We run snake robots in a university teaching lab and repair them ourselves. We need a new servo module with its own controller board; modules bolt end to end to make a crawling chain.

1. Each module has one powered bending joint between two end faces. It swings 90 degrees each way from straight.
2. The end faces must fit our existing modules: 52 mm square, with four M3 screws on a 30 mm square, also after a quarter turn.
3. The joining faces are at most 85 mm apart when straight. Shorter is better, because each joint lifts its neighbour.
4. Straight, with everything fitted, the module stays within 100 mm long, 70 mm wide and 65 mm high.
5. With its joint axis level, the module crawls on the lower edges of its end faces. Nothing may hang below them when it is straight.
6. The joint carries 0.1 kg at its head face. It gives 0.4 N m at stall and 315 degrees a second unloaded, both at 6 V.
7. The module weighs at most 110 g without cells.
8. Power is 4.5 to 6 V from four AAA cells in a separate holder. One board must run eight servos, link to other boards, be reprogrammed in place and have a switch that cuts its servos.
9. Servo leads must pass through the module to its neighbours.
10. Use is indoors and dry, by students. A 10 N knock at the joint must not crack it.
11. We must be able to change a servo with hand tools and keep the frame.
12. We need 100 modules a year.

The maker is a general prototype and small-series workshop with machining, sheet work, printing, woodwork and electronics assembly, and outside suppliers for mouldings, castings, circuit boards and finishing.

## Design

## What the joint has to lift

The 0.1 kg load is in practice one more module. Its middle lies about 74 mm from the joint axis, so it needs 0.1 × 9.81 × 0.074 = 0.073 N m. The head itself, taken as 40 g at 37 mm, adds 0.015 N m, for 0.088 N m in all.

A standard plastic-geared hobby servo gives 0.4 N m at stall on 6 V. I allow a third of that, 0.13 N m, for steady work. If torque falls in step with voltage, 0.10 N m is left at 4.5 V, which is still enough. At 37 g the servo also leaves most of the 110 g for the rest.

## Fitting a 55 mm servo behind a 52 mm face

The servo is 55 mm long over its lugs, and its shaft is off centre. One lug ends 37.6 mm from the shaft, the other 17.4 mm. This settles the layout.

| Choice | Options | Result |
|---|---|---|
| Servo direction | Along the module | The inner face of the body's end plate moves out from 34 mm to beyond 37.6 mm; the module grows |
| | Upright | 55 mm of lug on a 52 mm face; it sticks out |
| | **At 45 degrees** | Reaches 32.5 mm below the axis, 18.2 mm above it and 32.5 mm toward the end plate |
| Axis height | Mid-height, 26 mm | The slanted servo hangs 6.5 mm below the end plates |
| | **33.5 mm above the lower edge** | The servo stays inside the square |
| Far side of the joint | Servo shaft alone | Every side knock bends the small output shaft |
| | **Second pivot opposite** | The head is held on both sides |
| Frame | Printed brackets | No tooling, but long machine time for shapes that are nearly all flat |
| | Folded aluminium | Strong, but bare metal 1 mm from the board's solder tails |
| | **Flat acrylic plates, cemented** | Quick to cut, insulating, no tooling |

The inner faces of the end plates are 34 mm from the axis and the plates are 3 mm thick, so the joining faces are 2 × 37 = 74 mm apart. Bent 90 degrees downward, the head plate closes under the body with 0.5 mm between them. The two end plates then form two sides of a 55.5 mm square.

## Torque path through brittle plates

The servo turns a round horn. Two M3 screws 15 mm apart join the horn to the driven arm, so each carries 0.4 / 0.015 = 27 N at stall. The arm is cemented to the head end plate along 52 mm.

The reaction leaves through two diagonal lug screws 50 mm apart, at 0.4 / 0.050 = 8 N each. They hold the servo to a plate cemented on the body end plate. The servo sits in an open notch. In a closed window it would be trapped, because the case reaches 26.5 mm behind its lugs and the driven arm is only 12 mm in front of the servo plate.

The open notch leaves a finger with a neck 5.5 mm wide and 3 mm thick. A 10 N knock along the axis at the lug screw acts 13.6 mm from the neck: 10 × 13.6 / (5.5 × 3² / 6) = 16 MPa in bending, and twist, from 10 mm off the neck's middle line, brings it to about 20 MPa. Cast acrylic breaks at about 70 MPa, but much sooner if a sharp corner starts a crack, so the notch corners have a 1.5 mm radius.

## A pivot that keeps threads off the acrylic

Opposite the servo, a tapped brass bush sits in the body pivot plate. An M3 set screw stands in it as a stud. A lock nut clamps a brass sleeve, 4.5 mm in diameter and 4 mm long, against the bush's flange. The 3 mm head pivot plate turns on the sleeve in a 4.6 mm reamed hole, so the nut never squeezes it. A 10 N knock gives 10 / (4.5 × 2.7) = 0.8 MPa in the hole, whose lead-in takes 0.3 mm of its length.

The nut, screw and sleeve all come out from outside.

## Pieces and how they are made

| Piece | Material | Process |
|---|---|---|
| Two end plates, servo plate, driven arm | Acrylic, 3 mm | Laser-cut in one set-up |
| Body and head pivot plates | Acrylic, 3 mm | Laser-cut, then drilled and reamed |
| Axle bush | Brass C360 | Turned in one chucking |
| Controller board | FR4, 1.6 mm | Two-layer board, drilled and soldered |
| Servo, horn, screws, nuts, sleeve, spacers, board components | Various | Bought |

At 600 plates a year, laser cutting needs no tool and gives the same outline every time. Three plates stand away from the end plates' edges, so each has two tabs, in slots or window notches 0.2 mm wider than the tabs. The head pivot plate lies flush with its end plate's edges and is set in a corner jig. The plates are annealed before they meet cement.

## Eight servos from four small cells

The board is 51 mm square and stands 2 mm off the head plate on two of the joining holes. Four servo headers face forward and four face back through the plate's window.

Eight stalled servos draw 8 × 1 A = 8 A. The slide switch carries 0.3 A, so it only drives the gate of a MOSFET that cuts the servo supply. Each power header has a 4 A time-lag fuse. A buck-boost converter holds the processor at 5 V while the servos pull the cells down. Diodes stop a board linked over I2C from feeding this one. The board as modelled still lacks the MOSFET, fuses, converter and diodes, so its switch cannot yet cut the servos.

The servo's lead lies in two loose loops above the servo, which give the length that folding takes. Windows in both end plates pass the neighbours' leads where no board covers them.

## Building it, and changing a servo

1. Cement the servo plate to the body end plate, slide the servo in and fit its screws finger-tight.
2. Glue the bush into its pivot plate and cement that plate in.
3. Bolt the horn to the driven arm. Hold the servo at mid-travel, push the horn on and drive its centre screw.
4. Build the head with its board and cement it onto the arm's tabs.
5. Fit the axle from outside. Let the servo settle in line with it, fold the head and tighten the lug screws.
6. Plug in the lead, then trim the zero and set the limits in firmware before the first full sweep.

To change a servo, unplug it and take out the axle. The driven arm covers a lug screw when straight, so fold the head to undo the lug screws, then straighten it. Head and servo slide out of the notch together. With the centre screw out, the servo draws off the horn. No cemented joint is broken.

## Check against the brief

Items 8 and 9 ask for changes to the board that the model below does not yet show. Both hold up its release, as does the answer to the question in item 2.

1. **Swing:** the frame allows 90 degrees each way; the servo's own travel is to be tested, since trim can ask 93.6 degrees of it on one side. There are no hard stops, and the plates meet 0.5 / 33.5 rad = 0.85 degrees past the closed end. The spline can leave an error of 3.6 degrees, so the firmware trim is essential.
2. **End faces:** met at the body end, 52 mm square with four 3.2 mm holes on a centred 30 mm square; missed at the head end while the board is fitted, because it covers that face. A chain can keep a board only on a free head face: at one end, or at both if half of its modules are turned round and the halves meet body to body. Question to the buyer: are two boards per chain enough, which limits a chain to sixteen modules? If not, the board needs a place off the joining face, and that means a new layout of the module.
3. **Joining faces:** met, 74 mm of the 85 mm allowed.
4. **Envelope:** met as drawn. Length is 89.2 mm to the tallest connector (94.1 mm to the end of a servo plug on a front header, whose lead must turn within the next 5.9 mm), width 61.1 mm over the axle and horn screws, and height about 58 mm over the lead, against 100, 70 and 65 mm. A 14 mm plug on the serial header makes the width 67.2 mm; if its lead cannot turn in the 2.8 mm left, that header must move inward.
5. **Nothing below the edges:** met; the servo plate's lower edge is level with them, and the servo's lug ends 1 mm above. Turned on its side, the module would rest on its axle or horn screws, which stand 5.6 and 3.5 mm proud.
6. **Load, torque and speed:** met on the servo's ratings, 0.4 N m and 315 degrees a second at 6 V. These equal the need without margin, so a sample is to be measured, and a weaker one means another type. The load, bolted on in place of the board, brings the joint to 0.088 N m of the 0.10 N m left at 4.5 V. It holds only while powered, and the board gets no position back.
7. **Mass:** estimated at 95 g of the 110 g allowed, without the parts that the board still lacks; to be weighed with them.
8. **Power and control:** missed. The circuit as described provides the functions, but the board still lacks its MOSFET, fuses, converter and diodes; eight servos together are to be tested. They take 3.6 A at their rated torque, and the cells' voltage at that current must first be worked out: below about 4 V the joint no longer lifts its load within a third of the stall torque, and fewer servos could then work at once. A simultaneous start can exceed the power header's 4 A for a moment, and a jam can do so until the cells sag: they give 4.6 A at most, at which a 4 A fuse need not open. The two power headers, with their plugs and leads, must therefore be of a type rated for all that this fuse can carry without opening, to be read from its data sheet; a larger type takes more room on the board. It is still to be checked that the rear one clears the servo plate's tip, and that the front one with its plug and lead stays within the 100 mm of item 4.
9. **Leads through:** met without the board, missed with it. A fitted board covers the head's window: three neighbours' leads can reach its rear headers from inside, and those for the front headers must run round the outside. The board must get an opening over the window, large enough for the fourth servo plug to pass beside three leads, so that these leads run inside too; its parts have to be laid out afresh to make room. Whether 51 mm square holds them all, with those that item 8 adds, is still to be shown, and the folding of seven neighbours' leads beside the servo is to be tried.
10. **10 N knock:** 16 MPa in bending, about 20 MPa with twist, at the servo plate's neck, against about 70 MPa. That meets a steady 10 N; the shock of a knock is still to be tested.
11. **Servo change:** met. A cracked plate, however, means a new cemented link.
12. **100 a year:** suits these processes; no piece made for the module needs a mould or die.

design.py (build123d, millimetres) builds the pieces and their assembly, and ends with product, the parts list, where each made piece names the folder of its shop programs. Its other words: bodies: what moves as one, the first standing still; joins: how the copies of a body hold; joints: a tree, each at 0 in the pose drawn; holds_by: the pair that keeps a setting, or hand, or load; cables: drawn only; order: each copy with the way it comes from, and how far; show: about six seconds of the product at work; yearly: how many are made in a year; spec: the ratings, loads, sizes and flows of such a product; drives: what moves each axis; tools: tool points with their payload. Part 1 of 2:

FILE: design.py
"""Y1 snake-robot module with its controller board.

A hobby servo in the body swings the U-shaped head through 180 degrees. Each link has its own frame, with the
origin on the joint axis: x along the axis toward the horn, y along the module toward the body, z up.
"""
import math

from build123d import *


# ---- Frame: six plates of black acrylic, cemented edge-on
SIDE = 52
SHEET = 3
AXIS_LOW = 33.5  # the axis is off centre, so that the head folds over the body plate's far edge and closes a cube
AXIS_HIGH = SIDE - AXIS_LOW
REACH = 34  # axis to the inner face of each end plate
NOSE_R = 11
WINDOW_W, WINDOW_H, WINDOW_ARM = 40, 43, 21  # cross-shaped cable window
JOIN_PITCH = 30  # Y1 module interface: four M3 holes on a square
M3_HOLE = 3.2
TAB_W, TAB_PITCH, TAB_PLAY = 6, 33, 0.2  # two tabs locate each plate that stands in mid-face
TAB_L, TAB_LEAD_IN = SHEET - 0.2, 0.4  # they end just under the module's joining face
PIVOT_GAP = 0.5
HEAD_PIVOT_X = -SIDE / 2  # each X is the plate's face toward the false axle
BODY_PIVOT_X = HEAD_PIVOT_X + SHEET + PIVOT_GAP
SERVO_PLATE_X = 4.5  # leaves the servo's floor 0.5 clear of the body pivot plate
DRIVEN_ARM_X = 19.5
TIP_Y, TIP_Z = -18, 20  # free corner of the servo plate
FINGER_EDGE = 8.5  # the servo plate ends this far beside the servo's middle line
NOTCH_PLAY, NOTCH_R, NOTCH_LEAD_IN = 0.3, 1.5, 0.5  # round corners keep the finger's neck from cracking
HUB_HOLE = 8.9
SWING = 90
BEND = 4

# ---- False axle: the lock nut clamps a smooth sleeve to a tapped bush in the body; the head turns on the sleeve
BUSH_SEAT, BUSH_PLAY, BUSH_L = 6, 0.1, 2.9  # reamed seat, with room for the epoxy
FLANGE_D, FLANGE_T = 9, 0.4  # the thrust face between the two plates
JOURNAL_D, JOURNAL_L, JOURNAL_PLAY = 4.5, 4, 0.1  # longer than the plate is thick, so the nut stays off the acrylic
PIVOT_HOLE = JOURNAL_D + JOURNAL_PLAY
PIVOT_LEAD_IN = 0.3

# ---- Servo: standard size (Futaba S3003 pattern); heights count from the underside of its lugs
SLANT = 135  # from +y to the servo's shaft end
CASE_L, CASE_W, CASE_R = 40.4, 19.8, 1
CASE_NEAR = 10.1  # shaft to the nearer end
CASE_FAR = CASE_NEAR - CASE_L
CASE_MID = CASE_NEAR - CASE_L / 2
CASE_DOWN, SHOULDER, SHOULDER_FAR, COVER_TOP = 26.5, 6, 4.8, 8.4
COVER_STEP, COVER_LEAN, COVER_RAMP, COVER_W = 1.2, 1, 13, 18.4
COLLAR_D, COLLAR_TOP = 13, 9.5
SEAMS, SEAM = (-2, -23), 0.25  # gear cover and floor against the middle case
LUG_L, LUG_T, LUG_ROOT_W, LUG_TIP_W = 55, 2.5, 18.4, 16.6
LUG_PITCH, LUG_ROWS, LUG_HOLE = 49, 10, 4.2
RIB_W, RIB_H = 1.2, 1
SCOOP_W, SCOOP_H, SCOOP_IN = 15, 1.4, 0.7  # under the tip of each lug
CASE_SCREW_INSET, CASE_SCREW_D, CASE_SCREW_L = 2.2, 2, 26
CASE_HEAD_D, CASE_HEAD_H = 3.4, 1.4
CORNER_RECESS, CORNER_DEPTH = 4.2, 1.8
GROMMET_W, GROMMET_T, GROMMET_OUT = 6, 3, 1.8
SPLINE_D, SPLINE_ROOT, SPLINE_TEETH = 5.9, 5.4, 25  # Futaba 25T spline
SHAFT_FOOT, SPLINE_FOOT, SPLINE_TOP = 5, 10.5, 14.5
SHAFT_PLAY, SHAFT_PILOT, SHAFT_PILOT_DEPTH = 0.1, 2, 8
WIRE_D = 1.3
PLUG_L, PLUG_W, PLUG_T, PLUG_KEY = 14, 7.9, 2.6, 0.8  # Futaba J plug
CONTACT_W, CONTACT_L, CONTACT_FOOT, PIN_ENTRY = 1.7, 11, 0.8, 1  # its crimp contacts

# ---- Round horn
HORN_D, HORN_T, HUB_D, HUB_L = 21, 2.5, 8.6, 4
HORN_ROW, HORN_STEP, HORN_HOLE = 7.5, 3.6, 1.4  # four rows of three holes; two are tapped for the M3 screws
HORN_RECESS_D, HORN_FLOOR, HORN_BORE = 7.4, 0.4, 2.8

# ---- Bought fasteners
SCREW_D, SCREW_L, NUT_AF, NUT_H, LOCK_NUT_H = 3, 10, 5.5, 2.4, 4
AXLE_L = 12  # this one passes the nylon ring, so that it locks
LUG_SCREW_L = 12
TAPPER_D, TAPPER_L = 2.6, 8
SPACER_D, SPACER_L = 6, 2

# ---- Controller board; x to the right and y up, seen from outside
BOARD_SIDE, BOARD_R, BOARD_T = 51, 3, 1.6
P, PIN, TAIL = 2.54, 0.64, 2.6  # 0.1 inch headers; tails are clipped 1 mm past the board
BAR_H, POST = 2.5, 6
LOW_BAR_H = 1.5  # on the rear, so that the lead clears the servo when the head is folded
ANGLED_BACK = 1.5
LINK_H = 6.5  # the rear bus header holds its plug just above the end plate
LEAD_D = 0.5
GRIP = 0.04  # what a bar, plug or socket is tighter than its pins
DIP_ROWS, DIP_PINS, LEG_T = 3 * P, 14, 0.25  # DIP-28, 0.3 inch
SOCKET_W, SOCKET_H, CHIP_L, CHIP_W, CHIP_SEAT, CHIP_T = 10, 4.2, 34.8, 7, 5, 3.3
BOX_L, BOX_H, BOX_WALL, BOX_BACK, BOX_DEPTH, BOX_KEY = 20.3, 8.9, 1.2, 3.1, 6.5, 4.4  # IEC 60603-13 header
KK_DEEP, KK_BASE, KK_WALL, KK_TALL, KK_PIN = 5.8, 3.2, 1, 11.6, 10.8  # KK 254 friction-lock headers
KK_BACK, KK_NOTCH = 1.8, 0.9
TACT_W, TACT_H, TACT_BUTTON, TACT_TOP, TACT_TRAVEL = 6, 3.5, 3.5, 4.6, 0.25
TACT_LEGS = (6.5, 4.5)
SLIDE_L, SLIDE_W, SLIDE_H, SLIDE_OFF = 10, 4.2, 3.8, 0.9
SLIDER_L, SLIDER_T, SLIDE_TRAVEL = 8.4, 0.8, 1.6
BARB_L, BARB_T, BARB_DOWN = 2, 0.4, 1  # holds the slider in, and shows in a slit of the body
LED_D, LED_FLANGE, LED_RIM, LED_L, LED_BACK, LED_AXIS = 3, 3.8, 1, 5.3, 1.4, 2
CAN_D, CAN_H, CAN_PITCH, SLEEVE_T = 4.3, 7, 2, 0.15
CAP_PITCH = 2.5
DISC = (5.2, 2.4, 4.4)  # diameter, thickness, height of the middle
BEAD = (3.8, 2.6, 2.8)
SERVO_ROW, SERVO_FIRST = 4, -17.6  # eight headers side by side, on rear and front in turn
CHIP_Y, I2C_X, DISC_X, PULL_UP_X = -6.4, -3.2, 3.6, -8.5


def grid(columns, rows=1, across=P, up=P):
    """Centred pin places, column by column."""
    return [((i - (columns - 1) / 2) * across, (j - (rows - 1) / 2) * up) for i in range(columns) for j in range(rows)]


# kind of part: its pins in the order of their numbers, and their hole
KINDS = {
    "chip": ([(x, -DIP_ROWS / 2) for x, _ in grid(DIP_PINS)] + [(-x, DIP_ROWS / 2) for x, _ in grid(DIP_PINS)], 0.8),
    "box": (grid(5, 2), 1),
    "servo": (grid(3), 1),
    "low": (grid(3), 1),
    "i2c": (grid(4), 1),
    "link": (grid(4), 1),
    "serial": (grid(3), 1),
    "power": (grid(2)[::-1], 1),
    "chain": (grid(2)[::-1], 1),
    "program": (grid(5), 1),
    "slide": (grid(3), 1),
    "tact": (grid(2, 2, *TACT_LEGS), 1),
    "red": (grid(2), 0.9),
    "green": (grid(2), 0.9),
    "can": (grid(2, across=CAN_PITCH), 0.7),
    "disc": (grid(2, across=CAP_PITCH), 0.8),
    "bead": (grid(2, across=CAP_PITCH), 0.8),
    "resistor": (grid(2, across=4 * P), 0.8),  # this kind and those below come on the board as it is made
    "crystal": (grid(2, across=4.88), 0.8),
    "bypass": (grid(2, across=CAP_PITCH), 0.8),
    "probe": (grid(1), 0.8),
}
FRONT, REAR = False, True
# reference: kind, x, y, turn, side
PARTS = {
    "U1": ("chip", -7.5, CHIP_Y, 0, FRONT),
    **{f"J{k + 1}": ("servo" if k % 2 else "low", SERVO_FIRST + k * P, SERVO_ROW, 90, FRONT if k % 2 else REAR) for k in range(8)},
    "J9": ("power", 11.5, 5.4, 0, FRONT),
    "J10": ("chain", 4.2, 12.6, 180, REAR),  # angled, so that its plug passes the servo plate's tip
    "J11": ("i2c", I2C_X, -14, 0, FRONT),
    "J12": ("link", 7.5, 16.2, -90, REAR),  # angled, on the side that does not fold: its plug and lead clear the body over the whole range
    "J13": ("box", -4.1, 12.4, 0, FRONT),
    "J14": ("program", 12.5, -5, -90, FRONT),
    "J15": ("serial", 17.6, -21.4, -90, FRONT),
    "SW1": ("slide", -20.3, 22, 0, FRONT),
    "SW2": ("tact", 16.2, 21.3, 0, FRONT),
    "SW3": ("tact", -21, -18.3, 90, FRONT),  # to clear a board screw
    "D1": ("red", -20.8, 14.1, 90, FRONT),
    "D2": ("green", 19.2, 10, -90, FRONT),
    "C1": ("disc", DISC_X, -19.7, 0, FRONT),
    "C2": ("disc", DISC_X, -22.9, 0, FRONT),
    "C3": ("can", 17.5, 5, 90, FRONT),
    "C4": ("bead", 21.7, 4.9, 90, FRONT),
    "C5": ("bypass", -2.5, CHIP_Y, 0, REAR),
    "Y1": ("crystal", 9.6, -18.5, 90, FRONT),
    "R1": ("resistor", -23.3, 5.2, 90, FRONT),
    "R2": ("resistor", 23, 18.5, 90, FRONT),
    "R3": ("resistor", 9.9, 18.5, 90, FRONT),
    "R4": ("resistor", PULL_UP_X, -20.3, 0, FRONT),
    "R5": ("resistor", PULL_UP_X, -23.4, 0, FRONT),
    "TP1": ("probe", 22.9, 1.9, 0, FRONT),
}
PLUGGED = "J3"  # the rear header that takes this module's own servo

JOIN_HOLES = grid(2, 2, JOIN_PITCH, JOIN_PITCH)
BOARD_FIXINGS = [(x, y) for x, y in JOIN_HOLES if y < 0]  # the upper two holes stay open
TABS = grid(1, 2, up=TAB_PITCH)  # from the middle of an end plate's edge
LUG_HOLES = [(CASE_MID + x, y) for x, y in grid(2, 2, LUG_PITCH, LUG_ROWS)]
LUG_SCREWS = [LUG_HOLES[0], LUG_HOLES[3]]  # a diagonal pair
CASE_SCREWS = [(CASE_MID + x, y) for x, y in grid(2, 2, CASE_L - 2 * CASE_SCREW_INSET, CASE_W - 2 * CASE_SCREW_INSET)]
HORN_SCREWS = grid(2, across=2 * HORN_ROW)
UPRIGHT = (Align.CENTER, Align.CENTER, Align.MIN)
FLIP = Rot(0, 180, 0)


def seat(ref):
    """A part's place in the board's frame: z = 0 is the face that it stands on."""
    _, x, y, turn, rear = PARTS[ref]
    return (Pos(x, y, 0) * FLIP if rear else Pos(x, y, BOARD_T)) * Rot(0, 0, turn)


def pads(ref):
    """Where a part's pins pass the board."""
    spots = [(seat(ref) * Pos(x, y)).position for x, y in KINDS[PARTS[ref][0]][0]]
    return [(p.X, p.Y) for p in spots]


def refs(kind):
    return [ref for ref, part in PARTS.items() if part[0] == kind]


# ---------------------------------------------------------------- plates
def arm_outline():
    """A lopsided triangle from the end plate at x = -REACH to a round nose about the axis."""
    def touch(corner, side):
        angle = math.atan2(corner[1], corner[0]) + side * math.acos(NOSE_R / math.hypot(*corner))
        return NOSE_R * math.cos(angle), NOSE_R * math.sin(angle)

    high, low = (-REACH, AXIS_HIGH), (-REACH, -AXIS_LOW)
    with BuildSketch() as outline:
        with BuildLine():
            Polyline(touch(high, -1), high, low, touch(low, 1))
            ThreePointArc(touch(low, 1), (NOSE_R, 0), touch(high, -1))
        make_face()
    return outline.sketch


def root_tabs(side):
    """The tabs on a plate's root, which lies at x = side * REACH."""
    with BuildSketch() as tabs:
        with Locations(*[(side * (REACH + TAB_L / 2), SIDE / 2 - AXIS_LOW + y) for _, y in TABS]):
            Rectangle(TAB_L, TAB_W)
        chamfer(tabs.vertices().group_by(Axis.X)[-1 if side > 0 else 0], TAB_LEAD_IN)
    return tabs.sketch


def tab_slots(x):
    """An end plate's slots for the plate that stands at x."""
    with BuildSketch() as slots:
        with Locations(*[(x + SHEET / 2, y) for _, y in TABS]):
            Rectangle(SHEET + TAB_PLAY, TAB_W + TAB_PLAY)
    return slots.sketch


def make_head_end_plate():
    with BuildPart() as plate:
        with BuildSketch():
            Rectangle(SIDE, SIDE)
            Rectangle(WINDOW_W, WINDOW_ARM, mode=Mode.SUBTRACT)
            Rectangle(WINDOW_ARM, WINDOW_H, mode=Mode.SUBTRACT)
            add(tab_slots(DRIVEN_ARM_X), mode=Mode.SUBTRACT)
        extrude(amount=SHEET)
        with Locations(*JOIN_HOLES):
            Hole(M3_HOLE / 2)
    return plate.part


def make_body_end_plate():
    """A bar divides its window, and the servo plate is cemented along it, with its tabs in two notches of the window."""
    with BuildPart() as plate:
        with BuildSketch():
            Rectangle(SIDE, SIDE)
            Rectangle(WINDOW_W, WINDOW_ARM, mode=Mode.SUBTRACT)
            with Locations((SERVO_PLATE_X, 0)):
                Rectangle(WINDOW_ARM / 2 + SERVO_PLATE_X, WINDOW_H, align=(Align.MAX, Align.CENTER), mode=Mode.SUBTRACT)
                Rectangle(SHEET, WINDOW_ARM, align=(Align.MIN, Align.CENTER))
            add(tab_slots(BODY_PIVOT_X), mode=Mode.SUBTRACT)
            add(tab_slots(SERVO_PLATE_X - TAB_PLAY / 2), mode=Mode.SUBTRACT)  # the tabs lie against the floors of the notches
        extrude(amount=SHEET)
        with Locations(*JOIN_HOLES):
            Hole(M3_HOLE / 2)
    return plate.part


def make_servo_plate():
    notch, notch_l = Rot(0, 0, SLANT) * Pos(CASE_MID, 0), CASE_L + 2 * NOTCH_PLAY
    with BuildPart() as plate:
        with BuildSketch() as outline:
            Polygon((REACH, -AXIS_LOW), (REACH, AXIS_HIGH), (TIP_Y, TIP_Z), (TIP_Y, -AXIS_LOW), align=None)
            with Locations(notch):  # the notch is open, so the servo slides in from the side
                RectangleRounded(notch_l, CASE_W + 2 * NOTCH_PLAY, NOTCH_R, mode=Mode.SUBTRACT)
                with Locations((0, FINGER_EDGE + SIDE)):
                    Rectangle(2 * SIDE, 2 * SIDE, mode=Mode.SUBTRACT)
            mouth = [(notch * Pos(x, FINGER_EDGE)).position for x, _ in grid(2, across=notch_l)]
            chamfer([outline.vertices().sort_by_distance(corner)[0] for corner in mouth], NOTCH_LEAD_IN)
            add(root_tabs(1))
        extrude(amount=SHEET)
        with Locations(*[Rot(0, 0, SLANT) * Pos(x, y) for x, y in LUG_HOLES]):
            Hole(M3_HOLE / 2)
    return plate.part


def make_body_pivot_plate():
    with BuildPart() as plate:
        with BuildSketch():
            add(arm_outline())
            add(root_tabs(-1))
        extrude(amount=SHEET)
        with Locations((0, 0, SHEET)):
            CounterSinkHole(BUSH_SEAT / 2, BUSH_SEAT / 2 + PIVOT_LEAD_IN, counter_sink_angle=90)
    return plate.part


def make_head_pivot_plate():
    """No tabs: it lies flush with three edges of its end plate, and is cemented in a corner jig."""
    with BuildPart() as plate:
        extrude(arm_outline(), amount=SHEET, dir=(0, 0, 1))
        with Locations(FLIP):
            CounterSinkHole(PIVOT_HOLE / 2, PIVOT_HOLE / 2 + PIVOT_LEAD_IN, counter_sink_angle=90)
    return plate.part


def make_driven_arm():
    with BuildPart() as plate:
        with BuildSketch():
            add(arm_outline())
            add(root_tabs(-1))
        extrude(amount=SHEET)
        Hole(HUB_HOLE / 2)
        with Locations(*HORN_SCREWS):
            Hole(M3_HOLE / 2)
    return plate.part


def make_axle_bush():
    """z = 0 is the underside of the flange; the bore is tapped M3."""
    with BuildPart() as bush:
        with Locations((0, 0, -BUSH_L)):
            Cylinder((BUSH_SEAT - BUSH_PLAY) / 2, BUSH_L, align=UPRIGHT)
        chamfer(bush.edges().group_by(Axis.Z)[0], PIVOT_LEAD_IN)
        Cylinder(FLANGE_D / 2, FLANGE_T, align=UPRIGHT)
        Hole(SCREW_D / 2)
    return bush.part


def make_board():
    with BuildPart() as board:
        with BuildSketch():
            RectangleRounded(BOARD_SIDE, BOARD_SIDE, BOARD_R)
            with Locations(*JOIN_HOLES):
                Circle(M3_HOLE / 2, mode=Mode.SUBTRACT)
            for kind, (_, hole) in KINDS.items():
                with Locations(*[spot for ref in refs(kind) for spot in pads(ref)]):
                    Circle(hole / 2, mode=Mode.SUBTRACT)
        extrude(amount=BOARD_T)
    return board.part


# ---------------------------------------------------------------- servo, bought as a closed unit
def spline_outline():
    with BuildSketch() as outline:
        turns = [(math.pi * k / SPLINE_TEETH, (SPLINE_ROOT if k % 2 else SPLINE_D) / 2) for k in range(2 * SPLINE_TEETH)]
        Polygon(*[(r * math.cos(a), r * math.sin(a)) for a, r in turns], align=None)
    return outline.sketch


def make_servo_case():
    with BuildPart() as case:
        with BuildSketch(Plane.XY.offset(-CASE_DOWN)):
            with Locations((CASE_MID, 0)):
                RectangleRounded(CASE_L, CASE_W, CASE_R)
        extrude(amount=CASE_DOWN + SHOULDER)
        chamfer(case.faces().sort_by(Axis.Z)[0].edges(), 0.5)
        with BuildSketch(Plane.XZ):  # the shoulder falls toward the motor end
            Polygon((CASE_FAR, SHOULDER_FAR), (CASE_FAR + COVER_RAMP, SHOULDER), (CASE_FAR, SHOULDER), align=None)
        extrude(amount=CASE_W, both=True, mode=Mode.SUBTRACT)
        with BuildSketch(Plane.XZ):  # raised cover over the gears
            near, far = CASE_NEAR - COVER_STEP, CASE_FAR + COVER_STEP
            Polygon((far, SHOULDER_FAR), (near, SHOULDER_FAR), (near, SHOULDER), (near - COVER_LEAN, COVER_TOP),
                    (CASE_FAR + COVER_RAMP, COVER_TOP), (far, SHOULDER), align=None)
        extrude(amount=COVER_W / 2, both=True)
        with Locations((0, 0, COVER_TOP)):
            Cylinder(COLLAR_D / 2, COLLAR_TOP - COVER_TOP, align=UPRIGHT)
        for z in SEAMS:
            with BuildSketch(Plane.XY.offset(z)):
                with Locations((CASE_MID, 0)):
                    Rectangle(CASE_L + 1, CASE_W + 1)
                    RectangleRounded(CASE_L - 2 * SEAM, CASE_W - 2 * SEAM, CASE_R - SEAM, mode=Mode.SUBTRACT)
            extrude(amount=SEAM, mode=Mode.SUBTRACT)
        with BuildSketch():  # mounting lugs
            half = [(-LUG_L / 2, LUG_TIP_W / 2), (-CASE_L / 2, LUG_ROOT_W / 2), (CASE_L / 2, LUG_ROOT_W / 2), (LUG_L / 2, LUG_TIP_W / 2)]
            Polygon(*[(CASE_MID + x, -y) for x, y in half], *[(CASE_MID - x, y) for x, y in half], align=None)
            with Locations(*LUG_HOLES):
                Circle(LUG_HOLE / 2, mode=Mode.SUBTRACT)
        extrude(amount=LUG_T)
        with BuildSketch(*[Plane.YZ.offset(CASE_MID + x) for x, _ in grid(2, across=LUG_L)]):  # a scoop under each tip
            with BuildLine():
                ThreePointArc((-SCOOP_W / 2, 0), (0, SCOOP_H), (SCOOP_W / 2, 0))
                Line((SCOOP_W / 2, 0), (-SCOOP_W / 2, 0))
            make_face()
        extrude(amount=SCOOP_IN, both=True, mode=Mode.SUBTRACT)
        with BuildSketch(Plane.XZ):  # a rib on each lug
            rib = [(-LUG_L / 2, LUG_T), (LUG_L / 2, LUG_T), (CASE_L / 2, LUG_T + RIB_H), (-CASE_L / 2, LUG_T + RIB_H)]
            Polygon(*[(CASE_MID + x, z) for x, z in rib], align=None)
        extrude(amount=RIB_W / 2, both=True)
        with BuildSketch(Plane.XY.offset(-CASE_DOWN)):  # corner recesses for the case screws
            with Locations(*[(CASE_MID + x, y) for x, y in grid(2, 2, CASE_L, CASE_W)]):
                RectangleRounded(2 * CORNER_RECESS, 2 * CORNER_RECESS, CASE_HEAD_D / 2)
        extrude(amount=CORNER_DEPTH, mode=Mode.SUBTRACT)
        with Locations(*[(x, y, CORNER_DEPTH - CASE_DOWN) for x, y in CASE_SCREWS]):
            Cylinder(CASE_SCREW_D / 2, CASE_SCREW_L, align=UPRIGHT, mode=Mode.SUBTRACT)
        with Locations((0, 0, SHAFT_FOOT)):  # the output's plain bush
            Cylinder((SPLINE_D + SHAFT_PLAY) / 2, COLLAR_TOP, align=UPRIGHT, mode=Mode.SUBTRACT)
        with BuildSketch(Plane.YZ.offset(CASE_NEAR - SEAM)):  # the lead's grommet, trapped in the floor's seam
            with Locations((0, SEAMS[1])):
                RectangleRounded(GROMMET_W, GROMMET_T, 0.6)
                SlotOverall(3 * WIRE_D + 0.2, WIRE_D + 0.2, mode=Mode.SUBTRACT)
        extrude(amount=GROMMET_OUT + SEAM)
    return case.part


def make_servo_case_screws():
    with BuildPart() as screws:
        with Locations(*[(x, y, CORNER_DEPTH - CASE_DOWN - CASE_HEAD_H) for x, y in CASE_SCREWS]):
            Cylinder(CASE_HEAD_D / 2, CASE_HEAD_H, align=UPRIGHT)
            fillet(screws.edges().group_by(Axis.Z)[0], 0.6)
            Cylinder(CASE_SCREW_D / 2, CASE_HEAD_H + CASE_SCREW_L, align=UPRIGHT)
            for turn in (0, 90):
                Box(2, 0.45, 1.6, rotation=(0, 0, turn), mode=Mode.SUBTRACT)
    return screws.part


def make_servo_output():
    with BuildPart() as output:
        with Locations((0, 0, SHAFT_FOOT)):
            Cylinder(SPLINE_D / 2, SPLINE_FOOT - SHAFT_FOOT, align=UPRIGHT)
        extrude(Plane.XY.offset(SPLINE_FOOT) * spline_outline(), amount=SPLINE_TOP - SPLINE_FOOT)
        with Locations((0, 0, SPLINE_TOP)):
            Hole(SHAFT_PILOT / 2, SHAFT_PILOT_DEPTH)
    return output.part


def make_horn():
    """z = 0 is the face that lies on the driven arm."""
    spline_end = SERVO_PLATE_X + SPLINE_TOP - DRIVEN_ARM_X
    with BuildPart() as horn:
        Cylinder(HORN_D / 2, HORN_T, align=UPRIGHT)
        fillet(horn.edges().group_by(Axis.Z)[-1], 0.3)
        with Locations((0, 0, -HUB_L)):
            Cylinder(HUB_D / 2, HUB_L, align=UPRIGHT)
        chamfer(horn.edges().group_by(Axis.Z)[0], 0.3)
        extrude(Plane.XY.offset(-HUB_L) * spline_outline(), amount=HUB_L + spline_end, mode=Mode.SUBTRACT)
        with Locations((0, 0, HORN_T)):
            CounterBoreHole(HORN_BORE / 2, HORN_RECESS_D / 2, HORN_T - HORN_FLOOR)
        with PolarLocations(HORN_ROW, 4):
            with GridLocations(0, HORN_STEP, 1, 3):
                Hole(HORN_HOLE / 2)
        with Locations(*HORN_SCREWS):
            Hole(SCREW_D / 2)
    return horn.part


def make_servo_plug():
    """Stands on its header's bar; the wires leave at the top."""
    with BuildPart() as plug:
        Box(PLUG_W, PLUG_T, PLUG_L, align=UPRIGHT)
        with Locations(((PLUG_KEY - PLUG_W) / 2, (PLUG_T + PLUG_KEY) / 2)):  # key beside the signal contact
            Box(PLUG_KEY, PLUG_KEY, PLUG_L / 2, align=UPRIGHT)
        with Locations(*grid(3)):
            Box(PIN_ENTRY, PIN_ENTRY, CONTACT_FOOT, align=UPRIGHT, mode=Mode.SUBTRACT)
        with Locations(*[(x, y, CONTACT_FOOT) for x, y in grid(3)]):
            Box(CONTACT_W, CONTACT_W, PLUG_L, align=UPRIGHT, mode=Mode.SUBTRACT)
    return plug.part


def make_plug_contact():
    """A sprung box for the pin below, and a crimp for the wire above."""
    with BuildPart() as contact:
        Box(CONTACT_W, CONTACT_W, POST, align=UPRIGHT)
        Box(PIN - GRIP, PIN - GRIP, POST, align=UPRIGHT, mode=Mode.SUBTRACT)
        with Locations((0, 0, POST)):
            Cylinder(CONTACT_W / 2 - 0.1, CONTACT_L - POST, align=UPRIGHT)
        with Locations((0, 0, CONTACT_L)):
            Hole(WIRE_D / 2, CONTACT_L - POST - 1)
    return contact.part


# ---------------------------------------------------------------- fasteners: z = 0 bears on the work
def domed_screw(d, length, head_d, rim, head_h, crown_d, point):
    with BuildPart() as screw:
        with BuildSketch(Plane.XZ):
            with BuildLine():
                Polyline((crown_d / 2, head_h), (0, head_h), (0, -length), (point[0] / 2, -length), (d / 2, point[1] - length),
                         (d / 2, 0), (head_d / 2, 0), (head_d / 2, rim))
                TangentArc((head_d / 2, rim), (crown_d / 2, head_h), tangent=(-0.35, 1))
            make_face()
        revolve(axis=Axis.Z)
    return screw.part


def cross_screw(d, length, head_d, rim, head_h, crown_d, point):
    with BuildPart() as screw:
        add(domed_screw(d, length, head_d, rim, head_h, crown_d, point))
        with Locations((0, 0, head_h)):
            for turn in (0, 90):
                Box(d, d / 4, head_h, rotation=(0, 0, turn), mode=Mode.SUBTRACT)
    return screw.part


def make_pan_screw(length):
    return cross_screw(SCREW_D, length, 5.6, 1.1, 2.4, 3.2, (2.3, 0.35))


def make_horn_centre_screw():
    return cross_screw(TAPPER_D, TAPPER_L, 4.9, 1, 2.15, 3.2, (0.5, 2.1))


def make_horn_screw():
    with BuildPart() as screw:
        add(domed_screw(SCREW_D, SCREW_L, 5.7, 0.3, 1.65, 2.6, (2.3, 0.35)))
        with BuildSketch(Plane.XY.offset(1.65)):
            RegularPolygon(1, 6, major_radius=False)
        extrude(amount=-1.1, mode=Mode.SUBTRACT)
    return screw.part


def make_axle_screw():
    """A set screw that serves as a stud; z = 0 is the end with the socket."""
    with BuildPart() as screw:
        with Locations((0, 0, -AXLE_L)):
            Cylinder(SCREW_D / 2, AXLE_L, align=UPRIGHT)
        chamfer(screw.edges().filter_by(GeomType.CIRCLE), 0.35)
        with BuildSketch():
            RegularPolygon(0.75, 6, major_radius=False)
        extrude(amount=-2, mode=Mode.SUBTRACT)
    return screw.part


def make_nut():
    with BuildPart() as nut:
        with BuildSketch(Plane.XZ):
            flat, corner = NUT_AF / 2, NUT_AF / 2 + 0.5
            Polygon((SCREW_D / 2, 0), (flat, 0), (corner, 0.35), (corner, NUT_H - 0.35), (flat, NUT_H), (SCREW_D / 2, NUT_H), align=None)
        revolve(axis=Axis.Z)
        with BuildSketch():
            RegularPolygon(NUT_AF / 2, 6, major_radius=False)
        extrude(amount=NUT_H, mode=Mode.INTERSECT)
    return nut.part


def make_lock_nut():
    with BuildPart() as nut:
        add(make_nut())
        with Locations((0, 0, NUT_H)):
            Cylinder(2.6, LOCK_NUT_H - NUT_H, align=UPRIGHT)
        fillet(nut.edges().group_by(Axis.Z)[-1], 0.5)
        Hole(SCREW_D / 2)
    return nut.part


def make_axle_sleeve():
    with BuildPart() as sleeve:
        Cylinder(JOURNAL_D / 2, JOURNAL_L, align=UPRIGHT)
        chamfer(sleeve.edges().filter_by(GeomType.CIRCLE), 0.1)
        Hole(M3_HOLE / 2)
    return sleeve.part


def make_spacer():
    with BuildPart() as spacer:
        Cylinder(SPACER_D / 2, SPACER_L, align=UPRIGHT)
        chamfer(spacer.edges().filter_by(GeomType.CIRCLE), 0.2)
        Hole(M3_HOLE / 2)
    return spacer.part


# ---------------------------------------------------------------- bought parts of the board: z = 0 is its face
def straight_pins(spots, top):
    with BuildPart() as pins:
        with Locations(*[(x, y, -TAIL) for x, y in spots]):
            Box(PIN, PIN, TAIL + top, align=UPRIGHT)
    return pins.part


def angled_pins(spots, height, tip, side=PIN):
    """Pins that rise from the board to a height and run out along +y."""
    with BuildPart() as pins:
        for x, y in spots:
            with Locations((x, y, -TAIL)):
                Box(side, side, TAIL + height + side / 2, align=UPRIGHT)
            with Locations((x, (y + tip) / 2, height)):
                Box(side, tip - y, side)
    return pins.part


def header_outline(count):
    """The plastic bar of a pin header, waisted between its pins."""
    with BuildSketch() as outline:
        Rectangle(count * P, P)
        chamfer(outline.vertices(), 0.4)
        with Locations(*grid(count - 1, 2)):
            Rectangle(0.6, 0.6, rotation=45, mode=Mode.SUBTRACT)
        with Locations(*grid(count)):
            Rectangle(PIN - GRIP, PIN - GRIP, mode=Mode.SUBTRACT)
    return outline.sketch


def make_servo_header_bar():
    with BuildPart() as bar:
        extrude(header_outline(3), amount=BAR_H)
    return bar.part


def make_servo_header_pin():
    return straight_pins(grid(1), BAR_H + POST)


def make_rear_header_bar():
    with BuildPart() as bar:
        extrude(header_outline(3), amount=LOW_BAR_H)
    return bar.part


def make_rear_header_pin():
    return straight_pins(grid(1), LOW_BAR_H + POST)


def make_i2c_header_bar():
    with BuildPart() as bar:
        extrude(header_outline(4), amount=BAR_H)
    return bar.part


def make_i2c_header_pins():
    return straight_pins(grid(4), BAR_H + POST)


def make_link_header_bar():
    with BuildPart() as bar:
        extrude(header_outline(4), amount=BAR_H)
    return bar.part


def make_link_header_pins():
    return angled_pins(grid(4), LINK_H, ANGLED_BACK + POST)


def make_serial_header_bar():
    with BuildPart() as bar:
        extrude(Pos(0, ANGLED_BACK, P / 2) * (Plane.XZ * header_outline(3)), amount=BAR_H, dir=(0, 1, 0))
    return bar.part


def make_serial_header_pins():
    return angled_pins(grid(3), P / 2, ANGLED_BACK + BAR_H + POST)


def make_box_header_pins():
    with BuildPart() as pins:
        for row in (-1, 1):
            add(angled_pins([(x, row * P / 2) for x, _ in grid(5)], BOX_H / 2 - row * P / 2, BOX_BACK + BOX_H - 0.6))
    return pins.part


def make_box_header_shroud():
    mouth = BOX_BACK + BOX_H
    with BuildPart() as shroud:
        with Locations((0, mouth - BOX_H / 2)):
            Box(BOX_L, BOX_H, BOX_H, align=UPRIGHT)
        with Locations((0, mouth - BOX_DEPTH / 2, BOX_H / 2)):
            Box(BOX_L - 2 * BOX_WALL, BOX_DEPTH, BOX_H - 2 * BOX_WALL, mode=Mode.SUBTRACT)
            Box(BOX_KEY, BOX_DEPTH, BOX_H, align=UPRIGHT, mode=Mode.SUBTRACT)  # slot for the plug's key
        with Locations((0, mouth - BOX_DEPTH + 1.5, BOX_H / 2)):  # a window in each end wall
            Box(BOX_L, 3, 3.2, mode=Mode.SUBTRACT)
        add(make_box_header_pins(), mode=Mode.SUBTRACT)
    return shroud.part


def friction_lock(count, plane):
    """The housing of a KK 254 header, standing on a plane: a base, and a wall with a ramp on its +y side."""
    edge = KK_DEEP / 2
    with BuildPart() as housing:
        with BuildSketch(plane):
            Rectangle(count * P, KK_DEEP)
            with Locations(*grid(count)):
                Rectangle(PIN, PIN, mode=Mode.SUBTRACT)
        extrude(amount=KK_BASE)
        with BuildSketch(plane):  # notches round the foot
            with Locations(*grid(count, 2, up=KK_DEEP)):
                Rectangle(KK_NOTCH, 2 * KK_NOTCH)
        extrude(amount=KK_NOTCH, mode=Mode.SUBTRACT)
        with BuildSketch(Plane(plane.origin, x_dir=plane.y_dir, z_dir=plane.x_dir)):
            inner = edge - KK_WALL
            Polygon((inner, KK_BASE), (edge, KK_BASE), (edge, KK_TALL), (inner + 0.3, KK_TALL), (inner - 0.5, KK_TALL - 3), (inner, KK_TALL - 4), align=None)
        extrude(amount=(count - 1) * P / 2, both=True)
    return housing.part


def make_power_header_housing():
    return friction_lock(2, Plane.XY)


def make_power_header_pins():
    return straight_pins(grid(2), KK_PIN)


LYING = Plane((0, KK_BACK, KK_DEEP / 2), x_dir=(1, 0, 0), z_dir=(0, 1, 0))


def make_chain_header_housing():
    return friction_lock(2, LYING)


def make_chain_header_pins():
    return angled_pins(grid(2), KK_DEEP / 2, KK_BACK + KK_PIN)


def make_program_header_housing():
    return friction_lock(5, LYING)


def make_program_header_pins():
    return angled_pins(grid(5), KK_DEEP / 2, KK_BACK + KK_PIN)


def make_socket_contacts():
    spots = KINDS["chip"][0]
    with BuildPart() as contacts:
        with Locations(*[(x, y, -TAIL) for x, y in spots]):
            Cylinder(LEAD_D / 2, TAIL, align=UPRIGHT)
        with Locations(*spots):
            Cylinder(0.7, SOCKET_H + 0.1, align=UPRIGHT)
        with Locations(*[(x, y, 1) for x, y in spots]):
            Box(LEAD_D, LEG_T - GRIP, SOCKET_H, align=UPRIGHT, mode=Mode.SUBTRACT)
    return contacts.part


def make_socket_frame():
    with BuildPart() as frame:
        with BuildSketch():
            Rectangle(DIP_PINS * P, SOCKET_W)
            Rectangle((DIP_PINS - 2) * P, SOCKET_W - 2 * P, mode=Mode.SUBTRACT)
            with Locations((-DIP_PINS * P / 2, 0)):  # pin 1 end
                Circle(1.2, mode=Mode.SUBTRACT)
            with Locations(*KINDS["chip"][0]):
                Circle(0.7, mode=Mode.SUBTRACT)
        extrude(amount=SOCKET_H)
    return frame.part


def make_processor_body():
    top = CHIP_SEAT + CHIP_T
    with BuildPart() as body:
        with Locations((0, 0, CHIP_SEAT)):
            Box(CHIP_L, CHIP_W, CHIP_T, align=UPRIGHT)
        chamfer(body.edges().filter_by(Axis.Z, reverse=True), 0.3)
        with Locations((-CHIP_L / 2, 0, top)):  # pin 1 end
            Hole(1, 0.8)
        with Locations(*[(x, y, top) for x, y in grid(2, across=10 * P)]):  # ejector marks
            Hole(1.1, 0.1)
    return body.part


def make_processor_legs():
    middle, root, knee = CHIP_SEAT + CHIP_T / 2, CHIP_W / 2, (DIP_ROWS + LEG_T) / 2
    spots = KINDS["chip"][0]
    with BuildPart() as legs:
        with Locations(*[(x, y, 1.5) for x, y in spots]):
            Box(LEAD_D, LEG_T, middle - 1.5, align=UPRIGHT)
        with Locations(*[(x, y, SOCKET_H + 0.1) for x, y in spots]):
            Box(1.5, LEG_T, middle - SOCKET_H - 0.1, align=UPRIGHT)
        with Locations(*[(x, math.copysign((root + knee) / 2, y), middle) for x, y in spots]):
            Box(1.5, knee - root, LEG_T, align=UPRIGHT)
    return legs.part


def make_switch_pins():
    return straight_pins(grid(3), SLIDE_H / 2)


def make_switch_body():
    with BuildPart() as body:
        with Locations((0, SLIDE_OFF)):
            Box(SLIDE_L, SLIDE_W, SLIDE_H, align=UPRIGHT)
        with Locations((0, SLIDE_OFF + SLIDE_W / 2, SLIDE_H / 2)):  # the slider's slot, whose ends are its stops
            Box(3 + SLIDE_TRAVEL, 3, 1.6, mode=Mode.SUBTRACT)
        with Locations((0, SLIDE_OFF + SLIDE_W / 2 - BARB_DOWN, SLIDE_H)):  # slit for the slider's barb
            Box(BARB_L + SLIDE_TRAVEL, BARB_T + 0.1, SLIDE_H, mode=Mode.SUBTRACT)
        with Locations(Location((SLIDE_TRAVEL / 2 - SLIDE_L / 2, SLIDE_OFF + SLIDE_W / 2, SLIDE_H / 2), (-90, 0, 0))):  # a dimple, bared when it is on
            Hole(0.5, 0.2)
        add(make_switch_pins(), mode=Mode.SUBTRACT)
    return body.part


def make_switch_slider():
    x, face = SLIDE_TRAVEL / 2, SLIDE_OFF + SLIDE_W / 2
    with BuildPart() as slider:
        with Locations((x, face + SLIDER_T / 2, SLIDE_H / 2)):
            Box(SLIDER_L, SLIDER_T, SLIDE_H - 0.6)
        with Locations((x, face + 1.5 * SLIDER_T, SLIDE_H / 2)):  # finger grip
            Box(2, SLIDER_T, SLIDE_H - 1)
        with Locations((x, face - 0.7, SLIDE_H / 2)):
            Box(3, 1.4, 1.5)
        with Locations((x, face - BARB_DOWN, SLIDE_H / 2)):
            Box(BARB_L, BARB_T, SLIDE_H / 2 - 0.1, align=UPRIGHT)
    return slider.part


def make_push_switch_body():
    with BuildPart() as body:
        Box(TACT_W, TACT_W, TACT_H - 0.3, align=UPRIGHT)
        with Locations(*grid(2, 2, TACT_LEGS[1], TACT_LEGS[1])):  # pegs that rivet the cover on
            Cylinder(0.5, TACT_H + 0.3, align=UPRIGHT)
        with Locations((0, 0, TACT_H)):
            Hole(TACT_BUTTON / 2 + 0.05, 1 + TACT_TRAVEL)
    return body.part


def make_push_switch_metal():
    """The steel cover and the four legs."""
    with BuildPart() as metal:
        with BuildSketch(Plane.XY.offset(TACT_H - 0.3)):
            Rectangle(TACT_W, TACT_W)
            Circle(TACT_BUTTON / 2 + 0.05, mode=Mode.SUBTRACT)
            with Locations(*grid(2, 2, TACT_LEGS[1], TACT_LEGS[1])):
                Circle(0.5, mode=Mode.SUBTRACT)
        extrude(amount=0.3)
        with Locations(*[(x, y, -TAIL) for x, y in KINDS["tact"][0]]):
            Box(TACT_LEGS[0] - TACT_W, 0.7, TAIL + 1.5, align=UPRIGHT)
    return metal.part


def make_push_switch_button():
    with BuildPart() as button:
        with Locations((0, 0, TACT_H - 1)):
            Cylinder(TACT_BUTTON / 2, TACT_TOP - TACT_H + 1, align=UPRIGHT)
        fillet(button.edges().group_by(Axis.Z)[-1], 0.25)
    return button.part


def make_led_leads():
    with BuildPart() as leads:
        add(angled_pins(grid(2), LED_AXIS, LED_BACK + 0.8 * LED_RIM, LEAD_D))
        with Locations(*[(x, LED_BACK + 1.5, LED_AXIS) for x, _ in grid(2, across=1.4)]):  # anvil and post, cast into the lens
            Box(1.1, 2.2, LEAD_D)
    return leads.part


def make_led_lens():
    """A 3 mm lamp, bent over to shine past the board's edge."""
    with BuildPart() as lens:
        with Locations(Location((0, LED_BACK, LED_AXIS), (-90, 0, 0))):
            Cylinder(LED_D / 2, LED_L - LED_D / 2, align=UPRIGHT)
            Cylinder(LED_FLANGE / 2, LED_RIM, align=UPRIGHT)
            with Locations((0, 0, LED_L - LED_D / 2)):
                Sphere(LED_D / 2, arc_size1=0, align=UPRIGHT)
        add(make_led_leads(), mode=Mode.SUBTRACT)
    return lens.part


def make_capacitor_can():
    with BuildPart() as can:
        with Locations((0, 0, SLEEVE_T)):
            Cylinder(CAN_D / 2 - 2 * SLEEVE_T, CAN_H - 2 * SLEEVE_T, align=UPRIGHT)
        with Locations(*[(x, y, -TAIL) for x, y in KINDS["can"][0]]):
            Cylinder(LEAD_D / 2, TAIL + SLEEVE_T, align=UPRIGHT)
    return can.part


def make_capacitor_sleeve():
    with BuildPart() as sleeve:
        Cylinder(CAN_D / 2, CAN_H, align=UPRIGHT)
        fillet(sleeve.edges().filter_by(GeomType.CIRCLE), 0.3)
        with Locations((0, 0, 1.3)):  # the crimp over the rubber bung
            Torus(CAN_D / 2 + 0.25, 0.4, mode=Mode.SUBTRACT)
        Hole(CAN_D / 2 - 0.5)
        add(make_capacitor_can(), mode=Mode.SUBTRACT)
    return sleeve.part


def ceramic_leads(size):
    with BuildPart() as leads:
        with Locations(*[(x, y, -TAIL) for x, y in grid(2, across=CAP_PITCH)]):
            Cylinder(LEAD_D / 2, TAIL + size[2] - size[0] / 2, align=UPRIGHT)
    return leads.part


def ceramic_body(size):
    """A dipped disc on edge; the coat runs down its two leads."""
    d, thick, middle = size
    with BuildPart() as body:
        with Locations(Location((0, 0, middle), (90, 0, 0))):
            Cylinder(d / 2, thick)
        fillet(body.edges().filter_by(GeomType.CIRCLE), thick / 2 - 0.1)
        with Locations(*[(x, y, middle - d / 2) for x, y in grid(2, across=CAP_PITCH)]):
            Cylinder(0.45, d / 2, align=UPRIGHT)
    return body.part


def make_disc_capacitor_body():
    return ceramic_body(DISC)


def make_disc_capacitor_leads():
    return ceramic_leads(DISC)


def make_bead_capacitor_body():
    return ceramic_body(BEAD)


def make_bead_capacitor_leads():
    return ceramic_leads(BEAD)


# ---------------------------------------------------------------- places
# The module stands on the outer lower edges of its two end plates.
AXIS_HEIGHT = AXIS_LOW * math.cos(math.radians(BEND / 2)) + (REACH + SHEET) * math.sin(math.radians(BEND / 2))
BODY = Pos(0, 0, AXIS_HEIGHT) * Rot(-BEND / 2, 0, 0)
HEAD = BODY * Rot(BEND, 0, 0)


def across(link, x):
    """A plate's place square to the axis."""
    return link * Plane.YZ.offset(x).location


def facing(link, y):
    """A plate's place square to the module's length; its thickness runs toward -y."""
    return link * Pos(0, y, SIDE / 2 - AXIS_LOW) * Rot(90, 0, 0)


SERVO = across(BODY, SERVO_PLATE_X + SHEET) * Rot(0, 0, SLANT)
AXLE = across(BODY, BODY_PIVOT_X) * FLIP  # z runs outward from the body pivot plate
HORN = across(HEAD, DRIVEN_ARM_X + SHEET)
HEAD_PLATE = facing(HEAD, -REACH)
BOARD = HEAD_PLATE * Pos(0, 0, SHEET + SPACER_L)
PLUG = BOARD * seat(PLUGGED) * Pos(0, 0, LOW_BAR_H)


def seats(kind):
    return [BOARD * seat(ref) for ref in refs(kind)]


def copies(piece, places):
    return [place * piece for place in places]

if __name__ == "__main__":
    nut = make_nut()
    assembly = Compound(children=[
        facing(BODY, REACH + SHEET) * make_body_end_plate(),  # Body end plate-1
        HEAD_PLATE * make_head_end_plate(),  # Head end plate-1
        across(BODY, SERVO_PLATE_X) * make_servo_plate(),  # Servo plate-1
        across(BODY, BODY_PIVOT_X + SHEET) * FLIP * make_body_pivot_plate(),  # Body pivot plate-1
        across(HEAD, HEAD_PIVOT_X) * make_head_pivot_plate(),  # Head pivot plate-1
        across(HEAD, DRIVEN_ARM_X) * make_driven_arm(),  # Driven arm-1
        AXLE * make_axle_bush(),  # Axle bush-1
        AXLE * Pos(0, 0, AXLE_L - BUSH_L) * make_axle_screw(),  # Axle screw-1
        AXLE * Pos(0, 0, FLANGE_T) * make_axle_sleeve(),  # Axle sleeve-1
        AXLE * Pos(0, 0, FLANGE_T + JOURNAL_L) * make_lock_nut(),  # Lock nut-1
        SERVO * make_servo_case(),  # Servo case-1
        SERVO * make_servo_case_screws(),  # Servo case screws-1
        across(HEAD, SERVO_PLATE_X + SHEET) * make_servo_output(),  # Servo output-1
        HORN * make_horn(),  # Horn-1
        HORN * Pos(0, 0, HORN_FLOOR) * make_horn_centre_screw(),  # Horn centre screw-1
        *copies(make_pan_screw(LUG_SCREW_L), [SERVO * Pos(x, y, LUG_T) for x, y in LUG_SCREWS]),  # Servo screw
        *copies(make_horn_screw(), [HORN * Pos(x, y, -SHEET) * FLIP for x, y in HORN_SCREWS]),  # Horn screw
        *copies(make_pan_screw(SCREW_L), [BOARD * Pos(x, y, BOARD_T) for x, y in BOARD_FIXINGS]),  # Board screw
        *copies(nut, [SERVO * Pos(x, y, -SHEET) * FLIP * Rot(0, 0, 30) for x, y in LUG_SCREWS]),  # Nut
        *copies(nut, [HORN * Pos(x, y, HORN_T) for x, y in HORN_SCREWS]),  # Nut
        *copies(nut, [HEAD_PLATE * Pos(x, y) * FLIP for x, y in BOARD_FIXINGS]),  # Nut
        *copies(make_spacer(), [HEAD_PLATE * Pos(x, y, SHEET) for x, y in BOARD_FIXINGS]),  # Spacer
        BOARD * make_board(),  # Controller board-1
        PLUG * make_servo_plug(),  # Servo plug-1
        *copies(make_plug_contact(), [PLUG * Pos(x, y, CONTACT_FOOT) for x, y in grid(3)]),  # Plug contact
        *copies(make_socket_frame(), seats("chip")),  # Socket frame
        *copies(make_socket_contacts(), seats("chip")),  # Socket contacts
        *copies(make_processor_body(), seats("chip")),  # Processor body
        *copies(make_processor_legs(), seats("chip")),  # Processor legs
        *copies(make_servo_header_bar(), seats("servo")),  # Servo header bar
        *copies(make_servo_header_pin(), [place * Pos(x, y) for place in seats("servo") for x, y in grid(3)]),  # Servo header pin
        *copies(make_rear_header_bar(), seats("low")),  # Rear header bar
        *copies(make_rear_header_pin(), [place * Pos(x, y) for place in seats("low") for x, y in grid(3)]),  # Rear header pin
        *copies(make_i2c_header_bar(), seats("i2c")),  # I2C header bar
        *copies(make_i2c_header_pins(), seats("i2c")),  # I2C header pins
        *copies(make_link_header_bar(), seats("link")),  # Rear I2C header bar
        *copies(make_link_header_pins(), seats("link")),  # Rear I2C header pins
        *copies(make_serial_header_bar(), seats("serial")),  # Serial header bar
        *copies(make_serial_header_pins(), seats("serial")),  # Serial header pins
        *copies(make_box_header_shroud(), seats("box")),  # Expansion header shroud
        *copies(make_box_header_pins(), seats("box")),  # Expansion header pins
        *copies(make_power_header_housing(), seats("power")),  # Power header housing
        *copies(make_power_header_pins(), seats("power")),  # Power header pins
        *copies(make_chain_header_housing(), seats("chain")),  # Chain header housing
        *copies(make_chain_header_pins(), seats("chain")),  # Chain header pins
        *copies(make_program_header_housing(), seats("program")),  # Programming header housing
        *copies(make_program_header_pins(), seats("program")),  # Programming header pins
        *copies(make_switch_body(), seats("slide")),  # Power switch body
        *copies(make_switch_pins(), seats("slide")),  # Power switch pins
        *copies(make_switch_slider(), seats("slide")),  # Power switch slider
        *copies(make_push_switch_body(), seats("tact")),  # Push switch body
        *copies(make_push_switch_metal(), seats("tact")),  # Push switch metal
        *copies(make_push_switch_button(), seats("tact")),  # Push switch button
        *copies(make_led_lens(), seats("red")),  # Power LED lens
        *copies(make_led_leads(), seats("red")),  # Power LED leads
        *copies(make_led_lens(), seats("green")),  # Test LED lens
        *copies(make_led_leads(), seats("green")),  # Test LED leads
        *copies(make_capacitor_sleeve(), seats("can")),  # Bulk capacitor sleeve
        *copies(make_capacitor_can(), seats("can")),  # Bulk capacitor can
        *copies(make_disc_capacitor_body(), seats("disc")),  # Disc capacitor body
        *copies(make_disc_capacitor_leads(), seats("disc")),  # Disc capacitor leads
        *copies(make_bead_capacitor_body(), seats("bead")),  # Bead capacitor body
        *copies(make_bead_capacitor_leads(), seats("bead")),  # Bead capacitor leads
    ])


# ---------------------------------------------------------------- product
def point(place, *xyz):
    return list((place * Pos(*xyz)).position)


def heading(place, *xyz):
    return list(((place * Pos(*xyz)).position - place.position).normalized())


# kind of part: what is bought, and its pieces as (name, material, finish, grams); the first is the one that is soldered
UNITS = {
    "servo": ("three-way pin strip, upright, tails clipped, 3 A", [("Servo header pin", "brass", "gold", 0.04), ("Servo header bar", "PBT", "black plastic", 0.06)]),
    "low": ("three-way pin strip, upright, low profile, tails clipped, 3 A", [("Rear header pin", "brass", "gold", 0.035), ("Rear header bar", "PBT", "black plastic", 0.04)]),
    "i2c": ("four-way pin strip, upright, tails clipped", [("I2C header pins", "brass", "gold", 0.16), ("I2C header bar", "PBT", "black plastic", 0.08)]),
    "serial": ("three-way pin strip, right angle, tails clipped", [("Serial header pins", "brass", "gold", 0.16), ("Serial header bar", "PBT", "black plastic", 0.06)]),
    "chip": ("DIP-28 socket, 0.3 inch, turned pins", [("Socket contacts", "brass", "tin", 0.9), ("Socket frame", "PBT", "black plastic", 1)]),
    "box": ("box header 2x5, 2.54 mm pitch, angled", [("Expansion header pins", "brass", "gold", 0.6), ("Expansion header shroud", "PBT", "black plastic", 1)]),
    "power": ("KK 254 header, 2 pins, straight, 4 A", [("Power header pins", "brass", "gold", 0.1), ("Power header housing", "PA66", "#ece6d2 plastic", 0.14)]),
    "chain": ("KK 254 header, 2 pins, angled, 4 A", [("Chain header pins", "brass", "tin", 0.12), ("Chain header housing", "PA66", "#ece6d2 plastic", 0.14)]),
    "link": ("four-way pin strip, right angle, elevated, tails clipped", [("Rear I2C header pins", "brass", "gold", 0.22), ("Rear I2C header bar", "PBT", "black plastic", 0.08)]),
    "program": ("KK 254 header, 5 pins, angled", [("Programming header pins", "brass", "tin", 0.3), ("Programming header housing", "PA66", "#ece6d2 plastic", 0.4)]),
    "slide": ("slide switch SPDT, right angle, 2.54 mm pitch, 0.3 A 6 V", [("Power switch pins", "brass", "tin", 0.05), ("Power switch body", "PA66", "white plastic", 0.25), ("Power switch slider", "PA66", "#e0392b plastic", 0.04)]),
    "tact": ("tactile switch 6 x 6, through-hole, 1.6 N", [("Push switch metal", "steel", "nickel", 0.09), ("Push switch body", "PA66", "black plastic", 0.16), ("Push switch button", "POM", "black plastic", 0.03)]),
    "red": ("LED 3 mm, red, 20 mA", [("Power LED leads", "steel", "tin", 0.03), ("Power LED lens", "epoxy", "#d8222a plastic", 0.05)]),
    "green": ("LED 3 mm, green, 20 mA", [("Test LED leads", "steel", "tin", 0.03), ("Test LED lens", "epoxy", "#62c062 plastic", 0.05)]),
    "can": ("electrolytic capacitor 47 uF 10 V, 4 x 7", [("Bulk capacitor can", "aluminium", "aluminium", 0.16), ("Bulk capacitor sleeve", "PVC", "#1b7785 plastic", 0.02)]),
    "disc": ("ceramic disc capacitor 22 pF", [("Disc capacitor leads", "copper", "tin", 0.015), ("Disc capacitor body", "ceramic", "#b8a12a plastic", 0.1)]),
    "bead": ("ceramic capacitor 100 nF, dipped", [("Bead capacitor leads", "copper", "tin", 0.012), ("Bead capacitor body", "ceramic", "#dca41c plastic", 0.07)]),
}


def numbered(name, n):
    """The copies of a piece in the nth part of its kind."""
    each = 3 if name in ("Servo header pin", "Rear header pin") else 1
    return [f"{name}-{n * each + k + 1}" for k in range(each)]


# each part on the board: its place, the copies that are soldered, and the rest of it
FITTED = [(place, numbered(pieces[0][0], n), [copy for piece in pieces[1:] for copy in numbered(piece[0], n)])
          for kind, (_, pieces) in UNITS.items() for n, place in enumerate(seats(kind))]
PLUGGED_PINS = numbered("Rear header pin", refs("low").index(PLUGGED))
KEYS = ["Power switch slider-1", "Push switch button-1", "Push switch button-2"]
SERVO_UNIT = "hobby servo standard 37 g, plastic gears, 0.4 N m at 6 V, 1 A stalled"
PLUG_UNIT = "servo plug, 3 contacts, keyed, crimped on the servo's lead"
CONTACTS = [f"Plug contact-{n}" for n in (1, 2, 3)]
PROCESSOR = "PIC16F876A-I/SP microcontroller, DIP-28"

# The flat lead's way in the body's frame: its middle, its heading, and the way from the black wire to the white.
# Its spare length lies loose in two loops over the servo, and gives the 35 mm that folding takes.
LEAD_WAY = [
    ((-12.5, -11, 13), (0.65, -0.05, 0.75), (0.25, -0.9, -0.3)),
    ((-8.5, -8, 17.5), (0.55, 0.75, 0.35), (0.8, -0.5, -0.3)),
    ((-4, -1, 18), (0.45, 0.9, -0.1), (0.85, -0.45, -0.2)),
    ((-0.5, 7, 14), (0.25, 0.85, -0.5), (0.95, -0.3, 0)),
    ((0, 17, 5), (0, 0.8, -0.6), (1, 0, 0)),
    ((0, 23, 3.5), (0, 1, 0.2), (1, 0, 0)),
    ((-1, 28, 9.5), (-0.2, 0.1, 0.95), (0.9, -0.4, 0.25)),
    ((-3.5, 27.5, 17), (-0.4, -0.1, 0.9), (0.6, -0.75, 0.2)),
    ((-10.5, 24, 23), (-0.85, -0.5, -0.1), (0.5, -0.85, 0)),
    ((-17, 18, 19), (-0.35, -0.45, -0.85), (0.7, -0.7, 0.1)),
    ((-17, 13, 13.5), (0, -0.85, -0.5), (0.95, -0.15, 0.25)),
    ((-14.5, 6.5, 15), (0.5, -0.5, 0.7), (0.85, 0.5, -0.25)),
    ((-11, -1.5, 14.5), (-0.1, -0.6, -0.8), (1, -0.1, -0.05)),
    ((-9, -13, 12), (0.65, -0.5, 0.55), (0.55, -0.25, -0.8)),
]
LEAD_SLACK = [  # in the head's frame: the bight behind the end plate
    ((-11.5, -28.5, 12.5), (-1, -0.2, -0.05), (0.2, -0.95, 0.25)),
    ((-17.5, -22, 6.5), (0.25, 0.95, -0.25), (-0.35, -0.15, -0.95)),
]
LEAD_BEND, LEAD_TURN = 4.2, 45  # at the plug the wires turn up, along the side of the servo when the head is folded


def wire(k, finish):
    """One wire of the servo's lead, from the grommet to the plug; k counts across the ribbon."""
    through = [["body", point(SERVO, CASE_NEAR + 0.5, k * WIRE_D, SEAMS[1]), heading(SERVO, 1, 0, 0)]]
    for name, link, way in (("body", BODY, LEAD_WAY), ("head", HEAD, LEAD_SLACK)):
        for at, along, wide in way:
            along = Vector(along).normalized()
            wide = (Vector(wide) - along * along.dot(Vector(wide))).normalized()
            through.append([name, point(link, *(Vector(at) + wide * k * WIRE_D)), heading(link, *along)])
    mouth = PLUG * Pos(-k * P, 0, PLUG_L)
    turned = mouth * Pos(LEAD_BEND, 0, 0) * Rot(0, LEAD_TURN, 0) * Pos(-LEAD_BEND, 0, 0)
    crimp = PLUG * Pos(-k * P, 0, CONTACT_FOOT + CONTACT_L)
    through += [["head", point(place, 0, 0, 0), heading(place, 0, 0, -1)] for place in (turned, mouth, crimp)]
    return {"d": WIRE_D, "finish": finish, "through": through}


TO_HORN, TO_AXLE, OUTWARD, INWARD = [1, 0, 0], [-1, 0, 0], heading(HEAD, 0, -1, 0), heading(HEAD, 0, 1, 0)

product = {
    "name": "Y1 snake-robot module with controller",
    "yearly": 100,
